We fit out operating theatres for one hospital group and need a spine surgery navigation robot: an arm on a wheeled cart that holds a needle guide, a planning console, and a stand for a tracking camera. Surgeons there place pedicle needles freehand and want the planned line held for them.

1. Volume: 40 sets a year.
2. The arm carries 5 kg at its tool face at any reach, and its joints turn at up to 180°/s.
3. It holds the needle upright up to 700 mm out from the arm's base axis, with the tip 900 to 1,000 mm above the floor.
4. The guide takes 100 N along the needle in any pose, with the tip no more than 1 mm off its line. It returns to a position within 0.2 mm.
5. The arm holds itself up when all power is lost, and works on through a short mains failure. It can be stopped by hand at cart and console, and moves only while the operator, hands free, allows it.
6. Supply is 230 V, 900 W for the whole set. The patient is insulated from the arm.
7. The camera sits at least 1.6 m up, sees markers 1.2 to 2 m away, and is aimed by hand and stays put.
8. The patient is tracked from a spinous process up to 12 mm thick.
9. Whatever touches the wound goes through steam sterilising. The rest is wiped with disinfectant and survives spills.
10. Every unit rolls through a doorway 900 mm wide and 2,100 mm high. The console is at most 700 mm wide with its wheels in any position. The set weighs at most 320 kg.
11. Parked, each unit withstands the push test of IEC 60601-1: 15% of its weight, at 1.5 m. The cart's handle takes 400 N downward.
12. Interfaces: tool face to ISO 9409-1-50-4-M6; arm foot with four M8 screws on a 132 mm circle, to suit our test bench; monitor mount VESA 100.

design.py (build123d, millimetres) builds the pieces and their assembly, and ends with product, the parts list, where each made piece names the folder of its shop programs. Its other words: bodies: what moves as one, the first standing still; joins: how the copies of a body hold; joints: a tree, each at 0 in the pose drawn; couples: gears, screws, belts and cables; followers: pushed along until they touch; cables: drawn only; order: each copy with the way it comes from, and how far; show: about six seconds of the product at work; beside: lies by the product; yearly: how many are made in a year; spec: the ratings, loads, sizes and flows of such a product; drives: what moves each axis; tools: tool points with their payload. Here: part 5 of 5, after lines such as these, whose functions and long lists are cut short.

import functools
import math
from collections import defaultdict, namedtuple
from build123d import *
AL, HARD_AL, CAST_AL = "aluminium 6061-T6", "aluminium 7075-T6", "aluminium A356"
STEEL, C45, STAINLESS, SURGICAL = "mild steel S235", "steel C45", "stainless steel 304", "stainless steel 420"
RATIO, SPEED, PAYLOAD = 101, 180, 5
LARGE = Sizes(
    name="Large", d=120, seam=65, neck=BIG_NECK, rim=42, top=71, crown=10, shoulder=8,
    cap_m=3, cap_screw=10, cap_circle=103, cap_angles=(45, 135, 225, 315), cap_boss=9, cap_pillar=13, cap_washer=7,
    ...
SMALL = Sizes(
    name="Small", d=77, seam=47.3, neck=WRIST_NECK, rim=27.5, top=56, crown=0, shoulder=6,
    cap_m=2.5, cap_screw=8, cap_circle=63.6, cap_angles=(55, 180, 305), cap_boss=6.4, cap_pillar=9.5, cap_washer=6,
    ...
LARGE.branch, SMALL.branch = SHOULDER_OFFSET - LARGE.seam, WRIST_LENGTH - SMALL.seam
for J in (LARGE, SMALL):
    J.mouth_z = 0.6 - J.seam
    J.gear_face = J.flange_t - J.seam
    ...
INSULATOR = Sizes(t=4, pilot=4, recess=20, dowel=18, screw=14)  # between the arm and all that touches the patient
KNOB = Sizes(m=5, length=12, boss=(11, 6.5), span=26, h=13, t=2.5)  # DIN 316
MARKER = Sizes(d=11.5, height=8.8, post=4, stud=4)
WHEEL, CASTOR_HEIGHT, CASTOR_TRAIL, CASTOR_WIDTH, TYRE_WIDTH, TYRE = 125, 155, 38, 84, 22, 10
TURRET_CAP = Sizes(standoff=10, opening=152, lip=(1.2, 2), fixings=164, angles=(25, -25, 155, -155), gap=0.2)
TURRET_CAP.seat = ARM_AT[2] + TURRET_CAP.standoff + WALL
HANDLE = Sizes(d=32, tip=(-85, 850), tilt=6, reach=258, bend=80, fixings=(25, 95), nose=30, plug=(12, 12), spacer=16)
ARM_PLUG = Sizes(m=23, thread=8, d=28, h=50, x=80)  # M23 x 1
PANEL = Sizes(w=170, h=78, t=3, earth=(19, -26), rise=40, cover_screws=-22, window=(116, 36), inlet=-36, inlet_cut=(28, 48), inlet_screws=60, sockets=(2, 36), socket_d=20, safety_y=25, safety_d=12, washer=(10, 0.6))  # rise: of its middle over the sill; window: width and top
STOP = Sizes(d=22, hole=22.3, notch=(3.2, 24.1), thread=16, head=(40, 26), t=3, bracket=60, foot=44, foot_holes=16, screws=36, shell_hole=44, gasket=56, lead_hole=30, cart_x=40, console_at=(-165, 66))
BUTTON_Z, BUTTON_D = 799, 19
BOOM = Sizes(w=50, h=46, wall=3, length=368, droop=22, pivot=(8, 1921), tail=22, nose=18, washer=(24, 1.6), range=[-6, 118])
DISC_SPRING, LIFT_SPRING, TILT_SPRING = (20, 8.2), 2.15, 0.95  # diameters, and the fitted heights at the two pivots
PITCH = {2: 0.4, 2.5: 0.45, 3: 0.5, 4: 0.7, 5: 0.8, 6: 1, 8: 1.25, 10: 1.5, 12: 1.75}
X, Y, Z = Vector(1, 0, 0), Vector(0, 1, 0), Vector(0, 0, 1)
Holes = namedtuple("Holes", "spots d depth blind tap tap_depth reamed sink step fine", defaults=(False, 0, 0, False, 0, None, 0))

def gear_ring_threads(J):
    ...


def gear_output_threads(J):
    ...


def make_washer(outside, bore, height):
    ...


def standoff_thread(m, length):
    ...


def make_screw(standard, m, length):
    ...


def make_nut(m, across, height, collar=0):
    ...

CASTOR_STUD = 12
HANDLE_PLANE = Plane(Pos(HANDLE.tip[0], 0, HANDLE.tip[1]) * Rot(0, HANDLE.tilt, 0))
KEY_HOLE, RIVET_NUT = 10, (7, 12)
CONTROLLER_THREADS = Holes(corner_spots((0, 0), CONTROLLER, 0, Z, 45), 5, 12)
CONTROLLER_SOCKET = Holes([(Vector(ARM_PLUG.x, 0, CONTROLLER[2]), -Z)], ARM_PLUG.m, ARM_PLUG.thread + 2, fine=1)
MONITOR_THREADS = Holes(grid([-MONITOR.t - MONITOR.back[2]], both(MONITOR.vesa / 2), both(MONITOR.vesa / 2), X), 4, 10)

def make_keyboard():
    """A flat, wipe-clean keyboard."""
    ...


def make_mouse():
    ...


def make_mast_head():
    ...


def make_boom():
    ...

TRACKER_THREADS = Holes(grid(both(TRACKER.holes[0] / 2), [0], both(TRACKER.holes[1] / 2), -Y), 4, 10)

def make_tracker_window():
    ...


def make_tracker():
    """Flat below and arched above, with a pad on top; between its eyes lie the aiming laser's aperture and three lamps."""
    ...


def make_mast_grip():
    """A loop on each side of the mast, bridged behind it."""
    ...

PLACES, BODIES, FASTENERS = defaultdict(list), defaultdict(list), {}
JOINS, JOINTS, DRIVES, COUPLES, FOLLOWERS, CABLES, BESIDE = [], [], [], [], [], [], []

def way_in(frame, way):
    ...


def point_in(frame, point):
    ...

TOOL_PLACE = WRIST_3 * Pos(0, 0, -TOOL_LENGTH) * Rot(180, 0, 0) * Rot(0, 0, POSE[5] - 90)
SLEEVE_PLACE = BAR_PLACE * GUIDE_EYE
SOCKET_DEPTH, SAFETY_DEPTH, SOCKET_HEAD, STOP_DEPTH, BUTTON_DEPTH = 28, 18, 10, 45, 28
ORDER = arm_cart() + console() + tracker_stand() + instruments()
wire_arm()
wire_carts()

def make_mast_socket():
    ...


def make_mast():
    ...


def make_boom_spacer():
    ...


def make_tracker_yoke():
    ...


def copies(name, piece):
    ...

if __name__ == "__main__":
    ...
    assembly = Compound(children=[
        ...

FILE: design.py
        *copies("Keyboard", make_keyboard()),  # Keyboard
        *copies("Mouse", make_mouse()),  # Mouse
        *copies("Mast socket", make_mast_socket()),  # Mast socket
        *copies("Mast", make_mast()),  # Mast
        *copies("Mast grip", make_mast_grip()),  # Mast grip
        *copies("Mast head", make_mast_head()),  # Mast head
        *copies("Boom", make_boom()),  # Boom
        *copies("Boom spacer", make_boom_spacer()),  # Boom spacer
        *copies("Tracker yoke", make_tracker_yoke()),  # Tracker yoke
        *copies("Friction washer", make_washer(BOOM.washer[0], 8.2, BOOM.washer[1])),  # Friction washer
        *copies("Tracker", make_tracker()),  # Tracker
        *copies("Tracker window", make_tracker_window()),  # Tracker window
        *copies("Conical spring", make_washer(*DISC_SPRING, LIFT_SPRING)),  # Conical spring
        *copies("Tilt spring", make_washer(*DISC_SPRING, TILT_SPRING)),  # Tilt spring
        *copies("Lock nut M4", make_nut(4, 7, 3.2, 1.8)),  # Lock nut M4
        *copies("Lock nut M5", make_nut(5, 8, 4.7, 1.5)),  # Lock nut M5
        *copies("Lock nut M8", make_nut(8, 13, 6.8, 2.4)),  # Lock nut M8
        *copies("Countersunk screw M3x8", make_screw("ISO10642", 3, 8)),  # Countersunk screw M3x8
        *copies("Countersunk screw M4x10", make_screw("ISO10642", 4, 10)),  # Countersunk screw M4x10
        *copies("Countersunk screw M5x20", make_screw("ISO10642", 5, 20)),  # Countersunk screw M5x20
        *copies("Set screw M2.5x4", make_screw("ISO4026", 2.5, 4)),  # Set screw M2.5x4
        *copies("Set screw M3x6", make_screw("ISO4026", 3, 6)),  # Set screw M3x6
        *copies("Screw M2x5", make_screw("ISO4762", 2, 5)),  # Screw M2x5
        *copies("Screw M2.5x6", make_screw("ISO4762", 2.5, 6)),  # Screw M2.5x6
        *copies("Screw M2.5x8", make_screw("ISO4762", 2.5, 8)),  # Screw M2.5x8
        *copies("Screw M3x6", make_screw("ISO4762", 3, 6)),  # Screw M3x6
        *copies("Screw M3x10", make_screw("ISO4762", 3, 10)),  # Screw M3x10
        *copies("Screw M3x16", make_screw("ISO4762", 3, 16)),  # Screw M3x16
        *copies("Screw M4x8", make_screw("ISO4762", 4, 8)),  # Screw M4x8
        *copies("Screw M4x10", make_screw("ISO4762", 4, 10)),  # Screw M4x10
        *copies("Screw M4x14", make_screw("ISO4762", 4, 14)),  # Screw M4x14
        *copies("Screw M4x20", make_screw("ISO4762", 4, 20)),  # Screw M4x20
        *copies("Screw M4x30", make_screw("ISO4762", 4, 30)),  # Screw M4x30
        *copies("Screw M5x8", make_screw("ISO4762", 5, 8)),  # Screw M5x8
        *copies("Screw M5x12", make_screw("ISO4762", 5, 12)),  # Screw M5x12
        *copies("Screw M5x16", make_screw("ISO4762", 5, 16)),  # Screw M5x16
        *copies("Screw M5x20", make_screw("ISO4762", 5, 20)),  # Screw M5x20
        *copies("Screw M5x25", make_screw("ISO4762", 5, 25)),  # Screw M5x25
        *copies("Screw M5x30", make_screw("ISO4762", 5, 30)),  # Screw M5x30
        *copies("Screw M5x35", make_screw("ISO4762", 5, 35)),  # Screw M5x35
        *copies("Screw M6x14", make_screw("ISO4762", 6, 14)),  # Screw M6x14
        *copies("Screw M8x20", make_screw("ISO4762", 8, 20)),  # Screw M8x20
        *copies("Screw M8x25", make_screw("ISO4762", 8, 25)),  # Screw M8x25
        *copies("Screw M8x40", make_screw("ISO4762", 8, 40)),  # Screw M8x40
        *copies("Screw M8x65", make_screw("ISO4762", 8, 65)),  # Screw M8x65
        *copies("Screw M8x75", make_screw("ISO4762", 8, 75)),  # Screw M8x75
        *copies("Screw M8x100", make_screw("ISO4762", 8, 100)),  # Screw M8x100
        *copies("Button screw M4x8", make_screw("ISO7380", 4, 8)),  # Button screw M4x8
        *copies("Button screw M4x35", make_screw("ISO7380", 4, 35)),  # Button screw M4x35
        *copies("Button screw M5x10", make_screw("ISO7380", 5, 10)),  # Button screw M5x10
        *copies("Button screw M5x12", make_screw("ISO7380", 5, 12)),  # Button screw M5x12
        *copies("Button screw M5x16", make_screw("ISO7380", 5, 16)),  # Button screw M5x16
    ])

ARM_GREY, CAP_BLUE, WHITE, SLATE, FRAME_GREY = "#6b757b paint", "#8fbdd6 paint", "#eef1f4 paint", "#4d5b69 paint", "dark grey paint"


def made(folder, material, finish):
    return {"folder": folder, "material": material, "finish": finish}


def bought(what, finish=None, grams=None, **more):
    return {"bought": what, **({"finish": finish} if finish else {}), **({"grams": grams} if grams else {}), **more}


def female(holes):
    return [{"male": False, "d": holes.d, "pitch": holes.fine or PITCH[holes.d], "from": list(point), "to": list(point + way * holes.depth)} for point, way in holes.spots]


def male(d, z0, z1, pitch=None):
    return {"male": True, "d": d, "pitch": pitch or PITCH[d], "from": [0, 0, z0], "to": [0, 0, z1]}


def nut_thread(d, height):
    return {**male(d, 0, height, 1), "male": False}


def standoff_threads(m, length, stud):
    return [male(m, 0, -stud)] + female(standoff_thread(m, length))


product = {
    "name": "Spine surgery navigation robot",
    "yearly": 40,
    "pieces": {
        "Foot": made("foot", AL, "aluminium"),
        "Large housing": made("large_housing", CAST_AL, ARM_GREY),
        "Elbow housing": made("elbow_housing", CAST_AL, ARM_GREY),
        "Small housing": made("small_housing", CAST_AL, ARM_GREY),
        "Elbow bend": made("elbow_bend", CAST_AL, ARM_GREY),
        "Shoulder ring": made("shoulder_ring", AL, "aluminium"),
        "Shoulder flange": made("shoulder_flange", AL, "aluminium"),
        "Upper tube": made("upper_tube", AL, "aluminium"),
        "Upper tube end": made("upper_tube_end", AL, "aluminium"),
        "Forearm tube": made("forearm_tube", AL, "aluminium"),
        "Forearm tube end": made("forearm_tube_end", AL, "aluminium"),
        "Tool flange": made("tool_flange", AL, "aluminium"),
        "Large band": made("large_band", "silicone", "#667076 plastic"),
        "Tube band": made("tube_band", "silicone", "#667076 plastic"),
        "Small band": made("small_band", "silicone", "#667076 plastic"),
        "Large cap": made("large_cap", "PA12", CAP_BLUE),
        "Large gasket": made("large_gasket", "foam", "#3c4247 plastic"),
        "Large output flange": made("large_output_flange", AL, "aluminium"),
        "Large motor case": made("large_motor_case", AL, "aluminium"),
        "Large end shield": made("large_end_shield", AL, "aluminium"),
        "Large rotor shaft": made("large_rotor_shaft", C45, "steel"),
        "Large cable tube": made("large_cable_tube", STAINLESS, "stainless steel"),
        "Large star wheel": made("large_star_wheel", C45, "blackened steel"),
        "Large drive board": made("large_drive_board", "FR4", "green plastic"),
        "Elbow drive board": made("elbow_drive_board", "FR4", "green plastic"),
        "Large disc hub": made("large_disc_hub", AL, "aluminium"),
        "Large flexspline": bought("strain wave reducer size 25, 101:1 with the flexspline held, hat type with crossed roller bearing, 157 Nm peak", "steel", 720, threads=female(gear_ring_threads(LARGE))),
        "Large circular spline": bought("strain wave reducer size 25, 101:1 with the flexspline held, hat type with crossed roller bearing, 157 Nm peak", "steel", 540, threads=female(gear_output_threads(LARGE))),
        "Large wave generator": bought("strain wave reducer size 25, 101:1 with the flexspline held, hat type with crossed roller bearing, 157 Nm peak", "steel", 180),
        "Large stator": bought("frameless brushless motor 76 mm, 48 V, 0.165 Nm/A, 3300 rpm, 1.45 Nm rated, 2 Nm at 12 A peak", "copper", 470),
        "Large rotor": bought("frameless brushless motor 76 mm, 48 V, 0.165 Nm/A, 3300 rpm, 1.45 Nm rated, 2 Nm at 12 A peak", "blackened steel", 150),
        "Large bearing outer ring": bought("sealed ball bearing 6805-2RS", "steel", 12),
        "Large bearing inner ring": bought("sealed ball bearing 6805-2RS", "steel", 10),
        "Large bearing spring": bought("wave spring washer for a 37 mm bore, 2.4 mm free, 150 N at 1 mm", "blackened steel", 1, material="spring steel"),
        "Large brake spring": bought("nested wave spring for a 22 mm shaft, three turns, 3.8 mm free, 420 N at 2.5 mm", "blackened steel", 4, material="spring steel"),
        "Large brake solenoid": bought("brake solenoid with sprung pin, 48 V 2 W, 5 mm stroke", "zinc steel", 22),
        "Large brake pin": bought("brake solenoid with sprung pin, 48 V 2 W, 5 mm stroke", "steel", 1),
        "Large circlip": bought("circlip DIN 471 22 x 1.2", "blackened steel", 1.5, material="spring steel", flexible=True),
        "Large lead bush": bought("nylon snap bush for a 6.5 mm hole", "black plastic", 0.1, material="PA6", flexible=True),
        "Large tube bush": bought("nylon snap bush for a 12.7 mm hole", "black plastic", 0.3, material="PA6", flexible=True),
        "Large wire grip": bought("split rubber strain relief grommet for an 18 mm hole, three 2.2 mm wires", "black rubber", 1, material="rubber NBR"),
        "Elbow wire grip": bought("split rubber strain relief grommet for an 18 mm hole, three 1.6 mm wires", "black rubber", 1, material="rubber NBR"),
        "Large sealing washer": bought("NYLON M3"),
        "Large code disc": bought("reflective code disc 50 x 38 with index", "stainless steel", 3),
        "Large magnet ring": bought("absolute magnetic encoder ring 30 mm on a steel hub bored H7", "dark grey plastic", 8),
        "Large optical head": bought("reflective optical encoder head with index, 3.3 V, for a 50 mm disc", "black plastic", 0.05),
        "Large standoff": bought("hex standoff M3 x 22, male and female", "stainless steel", 4, threads=standoff_threads(LARGE.post_m, LARGE.board - LARGE.shield_top, LARGE.post_stud)),
        "Large chain plug": bought("power header and keyed plug, 3.5 mm pitch, 4 ways, 14 A", "white plastic", 5),
        "Large motor plug": bought("power header and keyed plug, 3.5 mm pitch, 3 ways, 14 A", "white plastic", 5),
        "Large dowel": bought("ISO2338 4x12"),
        "Large diamond pin": bought("hardened diamond locating pin 4 x 12, straight press-fit shank", "steel", 1),
        "Large seal": bought("ORING 110x2.5", material="rubber NBR"),
        "Large lip seal": bought("shaft lip seal 20 x 26 x 4", "black rubber", 1.8, material="rubber NBR"),
        "Large steady outer ring": bought("shielded ball bearing 6701-ZZ 12 x 18 x 4", "steel", 1.8),
        "Large steady inner ring": bought("shielded ball bearing 6701-ZZ 12 x 18 x 4", "steel", 1.3),
        "Small cap": made("small_cap", "PA12", CAP_BLUE),
        "Small gasket": made("small_gasket", "foam", "#3c4247 plastic"),
        "Small output flange": made("small_output_flange", AL, "aluminium"),
        "Small motor case": made("small_motor_case", AL, "aluminium"),
        "Small end shield": made("small_end_shield", AL, "aluminium"),
        "Small rotor shaft": made("small_rotor_shaft", C45, "steel"),
        "Small cable tube": made("small_cable_tube", STAINLESS, "stainless steel"),
        "Small star wheel": made("small_star_wheel", C45, "blackened steel"),
        "Small drive board": made("small_drive_board", "FR4", "green plastic"),
        "Tool drive board": made("tool_drive_board", "FR4", "green plastic"),
        "Small disc hub": made("small_disc_hub", AL, "aluminium"),
        "Small flexspline": bought("strain wave reducer size 14, 101:1 with the flexspline held, hat type with crossed roller bearing, 28 Nm peak", "steel", 240, threads=female(gear_ring_threads(SMALL))),
        "Small circular spline": bought("strain wave reducer size 14, 101:1 with the flexspline held, hat type with crossed roller bearing, 28 Nm peak", "steel", 165, threads=female(gear_output_threads(SMALL))),
        "Small wave generator": bought("strain wave reducer size 14, 101:1 with the flexspline held, hat type with crossed roller bearing, 28 Nm peak", "steel", 45),
        "Small stator": bought("frameless brushless motor 46 mm, 48 V, 0.165 Nm/A, 3300 rpm, 0.18 Nm rated, 0.43 Nm at 2.6 A peak", "copper", 120),
        "Small rotor": bought("frameless brushless motor 46 mm, 48 V, 0.165 Nm/A, 3300 rpm, 0.18 Nm rated, 0.43 Nm at 2.6 A peak", "blackened steel", 34),
        "Small bearing outer ring": bought("sealed ball bearing 6802-2RS", "steel", 4),
        "Small bearing inner ring": bought("sealed ball bearing 6802-2RS", "steel", 3),
        "Small bearing spring": bought("wave spring washer for a 24 mm bore, 2.4 mm free, 50 N at 1 mm", "blackened steel", 1, material="spring steel"),
        "Small brake spring": bought("nested wave spring for a 13 mm shaft, two turns, 2 mm free, 115 N at 1 mm", "blackened steel", 0.7, material="spring steel"),
        "Small brake solenoid": bought("brake solenoid with sprung pin, 48 V 1 W, 3 mm stroke", "zinc steel", 6),
        "Small brake pin": bought("brake solenoid with sprung pin, 48 V 1 W, 3 mm stroke", "steel", 0.3),
        "Small circlip": bought("circlip DIN 471 13 x 1", "blackened steel", 0.5, material="spring steel", flexible=True),
        "Small lead bush": bought("nylon snap bush for a 4.5 mm hole", "black plastic", 0.1, material="PA6", flexible=True),
        "Small tube bush": bought("nylon snap bush for a 6 mm hole", "black plastic", 0.1, material="PA6", flexible=True),
        "Small wire grip": bought("split rubber strain relief grommet for an 11 mm hole, three 1.6 mm wires", "black rubber", 0.5, material="rubber NBR"),
        "Small sealing washer": bought("NYLON M2.5"),
        "Small code disc": bought("reflective code disc 32 x 24 with index", "stainless steel", 1.5),
        "Small magnet ring": bought("absolute magnetic encoder ring 20 mm on a steel hub bored H7", "dark grey plastic", 3),
        "Small optical head": bought("reflective optical encoder head with index, 3.3 V, for a 32 mm disc", "black plastic", 0.05),
        "Small standoff": bought("hex standoff M2.5 x 17, male and female", "stainless steel", 2, threads=standoff_threads(SMALL.post_m, SMALL.board - SMALL.shield_top, SMALL.post_stud)),
        "Small chain plug": bought("Molex Nano-Fit header and keyed plug, 4 ways, 6.5 A", "white plastic", 2),
        "Small motor plug": bought("JST XH header and keyed plug, 3 ways, 3 A", "white plastic", 2),
        "Small dowel": bought("ISO2338 3x10"),
        "Small diamond pin": bought("hardened diamond locating pin 3 x 10, straight press-fit shank", "steel", 0.5),
        "Small seal": bought("ORING 70x1.5", material="rubber NBR"),
        "Small lip seal": bought("shaft lip seal 12 x 16 x 3", "black rubber", 0.7, material="rubber NBR"),
        "Small steady outer ring": bought("shielded ball bearing MR117-ZZ 7 x 11 x 3", "steel", 0.5),
        "Small steady inner ring": bought("shielded ball bearing MR117-ZZ 7 x 11 x 3", "steel", 0.3),
        "Magnetic head": bought("absolute magnetic encoder head, 3.3 V, SPI", "black plastic", 0.05),
        "Brake plug": bought("JST PH header and keyed plug, 2 ways, 2 A", "white plastic", 1),
        "Tool plug": bought("JST EH header and keyed plug, 4 ways, 3 A", "white plastic", 1),
        "Foot dowel": bought("ISO2338 8x18"),
        "Clocking pin 4": bought("ISO2338 4x8"),
        "Clocking pin 3": bought("ISO2338 3x8"),
        "Tool dowel": bought("zirconia dowel pin 6 x 18", "white plastic", 3),
        "Tool socket": bought("M8 x 1 tool socket, 8 pins, 30 V 1.5 A", "nickel", 6, threads=[male(8, 0, -9, 1), male(8, 2, 6, 1)]),
        "Socket cap": bought("sealing cap M8 x 1", "nickel", 2, threads=[{**male(8, 2, 6.5, 1), "male": False}]),
        "Insulator": made("insulator", "phenolic laminate", "#8d969b plastic"),
        "Insulating screw": bought("socket cap screw M6 x 14 in glass-filled PEEK", "black plastic", 1.2, threads=[male(6, 0, -INSULATOR.screw)]),
        "Guide adaptor": made("guide_adaptor", HARD_AL, "aluminium"),
        "Guide bar": made("guide_bar", STAINLESS, "stainless steel"),
        "Guide dowel": bought("ISO2338 4x10", "stainless steel"),
        "Guide knob": bought("wing screw DIN 316 M5 x 12", "stainless steel", 9, threads=[male(KNOB.m, 0, -KNOB.length)]),
        "Guide sleeve": made("guide_sleeve", STAINLESS, "stainless steel"),
        "Thumb screw": bought("knurled thumb screw M3 x 10", "stainless steel", 1, threads=[male(3, 0, -10)]),
        "Bone needle": bought("bone access needle 2.5 x 175", "stainless steel", 6),
        "Needle hub": bought("bone access needle 2.5 x 175", "white plastic", 3),
        "Reference frame": made("reference_frame", AL, "black anodised aluminium"),
        "Bone clamp": made("bone_clamp", SURGICAL, "blackened steel"),
        "Clamp jaw": made("clamp_jaw", SURGICAL, "blackened steel"),
        "Clamp pin": bought("ISO2338 4x14", "stainless steel"),
        "Clamp screw": bought("ISO4762 M4x25", "stainless steel"),
        "Frame screw": bought("ISO10642 M3x10", "stainless steel"),
        "Probe": made("probe", AL, "black anodised aluminium"),
        "Probe needle": bought("pointed stainless pin 2.5 h6 x 180", "stainless steel", 7),
        "Marker": bought("retroreflective marker sphere 11.5 mm on an M3 post", "#d9dde0 plastic", 1.5, threads=[male(3, 0, -MARKER.stud)]),
        "Castor stem": bought("twin-wheel swivel castor 125 mm with brake, M12 stem, 100 kg", "zinc steel", 150, threads=[male(12, CASTOR_HEIGHT, CASTOR_HEIGHT + CASTOR_STUD)]),
        "Castor body": bought("twin-wheel swivel castor 125 mm with brake, M12 stem, 100 kg", "#dfe2e2 plastic", 380),
        "Castor wheels": bought("twin-wheel swivel castor 125 mm with brake, M12 stem, 100 kg", "#e6e8e8 plastic", 280),
        "Castor tyre": bought("twin-wheel swivel castor 125 mm with brake, M12 stem, 100 kg", "#6c757b plastic", 90),
        "Castor pedal": bought("twin-wheel swivel castor 125 mm with brake, M12 stem, 100 kg", "#dfe2e2 plastic", 35),
        "Ribbed pedal": bought("twin-wheel swivel castor 125 mm with brake, M12 stem, 100 kg", "#8f9a9b plastic", 45),
        "Cart base plate": made("cart_base_plate", STEEL, FRAME_GREY),
        "Cart ballast": made("cart_ballast", STEEL, FRAME_GREY),
        "Cart base cover": made("cart_base_cover", "ABS", SLATE),
        "Console base plate": made("console_base_plate", STEEL, FRAME_GREY),
        "Console base cover": made("console_base_cover", "ABS", SLATE),
        "Stand base plate": made("stand_base_plate", STEEL, FRAME_GREY),
        "Stand base cover": made("stand_base_cover", "ABS", SLATE),
        "Cart lobe post": made("cart_lobe_post", "ABS", "dark grey plastic"),
        "Console lobe post": made("console_lobe_post", "ABS", "dark grey plastic"),
        "Stand lobe post": made("stand_lobe_post", "ABS", "dark grey plastic"),
        "Pillar": made("pillar", AL, "aluminium"),
        "Panel pillar": made("panel_pillar", AL, "aluminium"),
        "Boss": made("boss", AL, "aluminium"),
        "Cart frame foot": made("cart_frame_foot", STEEL, FRAME_GREY),
        "Cart post": made("cart_post", STEEL, FRAME_GREY),
        "Cart rear rail": made("cart_rear_rail", STEEL, FRAME_GREY),
        "Cart front rail": made("cart_front_rail", STEEL, FRAME_GREY),
        "Cart deck": made("cart_deck", STEEL, FRAME_GREY),
        "Cart front shell": made("cart_front_shell", "ABS V0", WHITE),
        "Cart rear shell": made("cart_rear_shell", "ABS V0", WHITE),
        "Cart left shell": made("cart_left_shell", "ABS V0", WHITE),
        "Cart right shell": made("cart_right_shell", "ABS V0", WHITE),
        "Console frame foot": made("console_frame_foot", STEEL, FRAME_GREY),
        "Console post": made("console_post", STEEL, FRAME_GREY),
        "Console rear rail": made("console_rear_rail", STEEL, FRAME_GREY),
        "Console front rail": made("console_front_rail", STEEL, FRAME_GREY),
        "Console deck": made("console_deck", STEEL, FRAME_GREY),
        "Console front shell": made("console_front_shell", "ABS V0", WHITE),
        "Console rear shell": made("console_rear_shell", "ABS V0", WHITE),
        "Console left shell": made("console_left_shell", "ABS V0", WHITE),
        "Console right shell": made("console_right_shell", "ABS V0", WHITE),
        "Pedestal": made("pedestal", STEEL, FRAME_GREY),
        "Arm plate": made("arm_plate", STEEL, FRAME_GREY),
        "Shelf": made("shelf", STEEL, "zinc steel"),
        "Fan plate": made("fan_plate", STEEL, "zinc steel"),
        "Handle bracket": made("handle_bracket", STEEL, "zinc steel"),
        "Stop bracket": made("stop_bracket", STEEL, "zinc steel"),
        "Console stop bracket": made("console_stop_bracket", STEEL, "zinc steel"),
        "Stop gasket": made("stop_gasket", "foam", "#3c4247 plastic"),
        "Connector panel": made("connector_panel", STEEL, FRAME_GREY),
        "Top cover": made("top_cover", "ABS V0", SLATE),
        "Turret cap": made("turret_cap", "PA12", SLATE),
        "Handle": made("handle", "aluminium 6061-T4", WHITE),
        "Handle spacer": made("handle_spacer", AL, "aluminium"),
        "Handle end": made("handle_end", "PA12", WHITE),
        "Cover standoff": bought("hex standoff M5 x 10, male and female", "stainless steel", 4, threads=standoff_threads(5, TURRET_CAP.standoff, 8)),
        "Arm controller": bought("arm controller with computer, safety board, brake chopper, PoE switch and 48 V 600 W supply, 230 V", "light grey paint", 15000, threads=female(CONTROLLER_THREADS) + female(CONTROLLER_SOCKET)),
        "Backup supply": bought("uninterruptible power supply 230 V 1000 VA 900 W with remote on and off, and fused, sealed lead battery", "black paint", 10000),
        "Isolation transformer": bought("potted medical isolation transformer 230 V 1000 VA with thermal fuse", "black plastic", 9500),
        "Fan": bought("fan 120 x 25, 24 V 3 W", "black plastic", 160),
        "Mains inlet": bought("IEC 60320 C14 inlet with two-pole switch, 6.3 A fuses, filter and terminal boot, 250 V", "black plastic", 90),
        "Link socket": bought("sealed RJ45 panel socket M20 with its plug", "black plastic", 30, threads=[male(PANEL.socket_d, 0, -SOCKET_DEPTH, 1)]),
        "Socket nut": bought("panel nut M20 x 1", "black plastic", 3, threads=[nut_thread(PANEL.socket_d, 5)]),
        "Safety socket": bought("sealed M12 panel socket, 8 pins, with its plug", "nickel", 20, threads=[male(PANEL.safety_d, 0, -SAFETY_DEPTH, 1)]),
        "Safety socket nut": bought("panel nut M12 x 1", "nickel", 2, threads=[nut_thread(PANEL.safety_d, 3)]),
        "Foot switch": bought("sealed hold-to-run foot switch, two closing contacts, 24 V", "dark grey plastic", 450),
        "Stop button": bought("emergency stop button 22 mm for panels of 1 to 6 mm, two opening contacts, 24 V", "red plastic", 60, threads=[male(STOP.d, -STOP.t, -STOP.thread, 1)]),
        "Stop nut": bought("panel nut M22 x 1", "black plastic", 4, threads=[nut_thread(STOP.d, 6)]),
        "Power button": bought("push button 19 mm, 24 V", "stainless steel", 20, threads=[male(BUTTON_D, 0, -BUTTON_DEPTH, 1)]),
        "Button nut": bought("panel nut M19 x 1", "nickel", 4, threads=[nut_thread(BUTTON_D, 3)]),
        "Grommet": bought("split rubber strain relief grommet for a 5 mm lead, 14 mm hole, 3 mm wall", "black rubber", 1, material="rubber NBR"),
        "Arm plug": bought("keyed M23 plug for power and data, 20 A", "nickel", 90, threads=[male(ARM_PLUG.m, 0, -ARM_PLUG.thread, 1)]),
        "Rivet nut": bought("rivet nut M5, flush head, for walls of 0.5 to 3 mm", "zinc steel", 2, threads=female(Holes([(Vector(), -Z)], 5, RIVET_NUT[1]))),
        "Earth lug": bought("ring terminal M5, 2.5 mm2", "tin", 2),
        "Serrated washer": bought("serrated washer DIN 6798 A M5", "zinc steel", 0.3),
        "Console top": made("console_top", "ABS V0", WHITE),
        "Worktop": made("worktop", "ABS", WHITE),
        "Insert M5": bought("INSERT M5x12"),
        "Worktop inlay": made("worktop_inlay", "ABS", SLATE),
        "Rail": made("rail", AL, WHITE),

        "Rail tongue": made("rail_tongue", AL, WHITE),
        "Screen post": made("screen_post", AL, WHITE),
        "Post cap": made("post_cap", "PA12", WHITE),
        "Post seal": made("post_seal", "rubber EPDM", "white plastic"),
        "Monitor bracket": made("monitor_bracket", STEEL, WHITE),
        "Monitor": bought("monitor 25 inch, VESA 100, USB-C 25 W", "white plastic", 2400, threads=female(MONITOR_THREADS)),
        "Screen": bought("monitor 25 inch, VESA 100, USB-C 25 W", "#101012 plastic", 900),
        "Planning computer": bought("medical computer 230 V 120 W with backup battery and a 24 V fan outlet", "dark grey paint", 6000),
        "Keyboard": bought("wireless wipe-clean keyboard", "white plastic", 240),
        "Mouse": bought("wireless mouse", "white plastic", 80),
        "Mast socket": made("mast_socket", AL, "aluminium"),
        "Mast": made("mast", AL, WHITE),
        "Mast grip": made("mast_grip", "PA12", WHITE),
        "Mast head": made("mast_head", AL, WHITE),
        "Boom": made("boom", AL, WHITE),
        "Boom spacer": made("boom_spacer", AL, "aluminium"),
        "Tracker yoke": made("tracker_yoke", "aluminium 5052-H32", WHITE),
        "Friction washer": bought("friction washer 8 x 24 x 1.6", "dark grey plastic", 1),
        "Tracker": bought("infrared stereo tracker, 950 to 2400 mm, power over Ethernet 25 W", "#e8ecea plastic", 1660, threads=female(TRACKER_THREADS)),
        "Tracker window": bought("infrared stereo tracker, 950 to 2400 mm, power over Ethernet 25 W", "#16181a plastic", 20),
        "Conical spring": bought("nested pair of disc springs 20 x 8.2 x 1, 2.55 mm free, 2.6 kN at 2.15 mm", "blackened steel", 4, material="spring steel"),
        "Tilt spring": bought("disc spring 20 x 8.2 x 0.7, 1.35 mm free, 500 N at 0.95 mm", "blackened steel", 1.5, material="spring steel"),
        "Lock nut M4": bought("ISO10511 M4"),
        "Lock nut M5": bought("ISO7040 M5"),
        "Lock nut M8": bought("ISO7040 M8"),
        **{name: bought(f"{standard} M{m:g}x{length:g}") for name, (standard, m, length) in FASTENERS.items()}},
    "bodies": {"carts": [], **{body: names for body, names in BODIES.items() if body != "carts"}},
    "joins": JOINS,
    # The six axes end their range in the controller, which also keeps the arm off itself and the carts. A brake pin is held back by its solenoid only while the power is on.
    "joints": JOINTS,
    "couples": COUPLES,
    "followers": FOLLOWERS,
    "drives": DRIVES,
    "tools": [{"on": "Tool flange-1", "at": point_in(TOOL_PLACE, (0, 0, 0)), "payload_kg": PAYLOAD}],
    # Rails, all:
    #   230 V, 6.3 A: each unit's fused inlet. In the cart it feeds the isolation transformer, the backup supply and the controller (580 W of the backup's 900); in the console, the computer, whose battery carries it and the monitor through a failure. Each mains lead has live, neutral and earth.
    #   The cart's power button goes to the controller, and on by the remote lead to the backup supply: it starts the supply, and stops it, battery and all, once the controller has shut down.
    #   Earth: from each inlet to a stud on its panel and to a lug on the base plate, and on to a lug on the frame, which carries the arm and the handle; each lug has a serrated washer on bare steel. No mains enters the arm or the tracker stand.
    #   48 V, 12.5 A: from the controller's arm plug up the pedestal, and from board to board on the red and black wires: 1.5 mm2 and 14 A plugs to the elbow; behind a 6.3 A fuse on the elbow's board, 0.5 mm2 and 6.5 A plugs. The white pair is the RS-485 bus.
    #   A bridge takes power, not motor current, from the rail: holding peak torque takes under 2 A. Peak torque and full speed aren't had together; the controller caps the arm at 400 W, 8.3 A, and the wrists at 6 A of it.
    #   The rail's 0 V touches no metal of the arm, and the guide is insulated from the tool flange.
    #   12 V, 0.3 A and 3.3 V, 0.1 A: made on each drive board for its gate drivers, controller and encoders.
    #   Tool socket: 12 V behind a 0.2 A resettable fuse, 0 V, one input and one switched output, all from the last wrist's board, on 0.34 mm2 wires and a plug that fits no 48 V header; its other four pins are spare.
    #   24 V, 1 A: from the controller to the cart's two fans (one blows in, one out), the stop circuit and the foot switch; from the computer to the console's fan.
    # Each motor hangs on its own board's three-phase bridge by three wires (12 A rms at peak torque large, 2.6 A small; 43 V of back EMF at 180 deg/s); both encoder heads sit under the board. An amplifier beside each phase's shunt reads its current.
    # Each brake solenoid hangs on its board's switch by two wires. The star wheel slips at 1.9 Nm large and 0.31 Nm small, 190 and 31 Nm at the joint: above the drives' peak, and above the 27 Nm that the guide's 100 N put on a wrist at worst.
    # Both stop buttons lie in series in the two channels of the controller's safety board, the console's by its own lead. The drives stop and hold while the pins drop in; after 0.5 s the board opens the 48 V and shorts the arm's side through the brake resistor.
    # Under 39 V each board's converter shuts off, so bridge and solenoid go dead whatever its processor does. The arm moves only while the foot switch is held; it plugs into cart or console.
    # Ethernet joins console and controller; the tracker has power and data from the controller's switch, the monitor from the computer, and the console's power button goes to the computer.
    # The wires are crimped and tested beforehand, and their contacts click into the plugs' housings after threading; so does the tracker's lead.
    "cables": CABLES,
    "order": ORDER,
    "beside": BESIDE,
    "show": [{"move": {"base": 22, "shoulder": 30, "elbow": 12, "wrist 1": -25, "wrist 2": 25, "wrist 3": -185}, "seconds": 1.6},
             {"move": {"wrist 3": 185}, "seconds": 1.6},
             {"move": {"base": 12, "shoulder": 6, "elbow": 4, "wrist 1": -18, "wrist 2": -22, "wrist 3": 28}, "seconds": 1.4},
             {"move": {"base": 0, "shoulder": 0, "elbow": 0, "wrist 1": 0, "wrist 2": 0, "wrist 3": 0}, "seconds": 1.4}],
    # The mass is an estimate: 178 kg for the arm cart with its 18.4 kg arm and 25 kg of ballast, 55 kg for the console and 45 kg for the tracker stand.
    "spec": {"grams": 278000, "volts": 230, "watts": 900,
             "loads": [{"on": "Handle-1", "newtons": 400, "way": [0, 0, -1], "at": point_in(HANDLE_PLANE.location, (-HANDLE.reach, 0, 0))},
                       {"on": "Guide sleeve-1", "newtons": 100, "way": way_in(SLEEVE_PLACE, -Z), "at": point_in(SLEEVE_PLACE, (0, 0, 0))}],
             "mates": [["Tool flange-1", "PCD 50"], ["Foot-1", "PCD 132"], ["Monitor bracket-1", "VESA 100"]]},
}
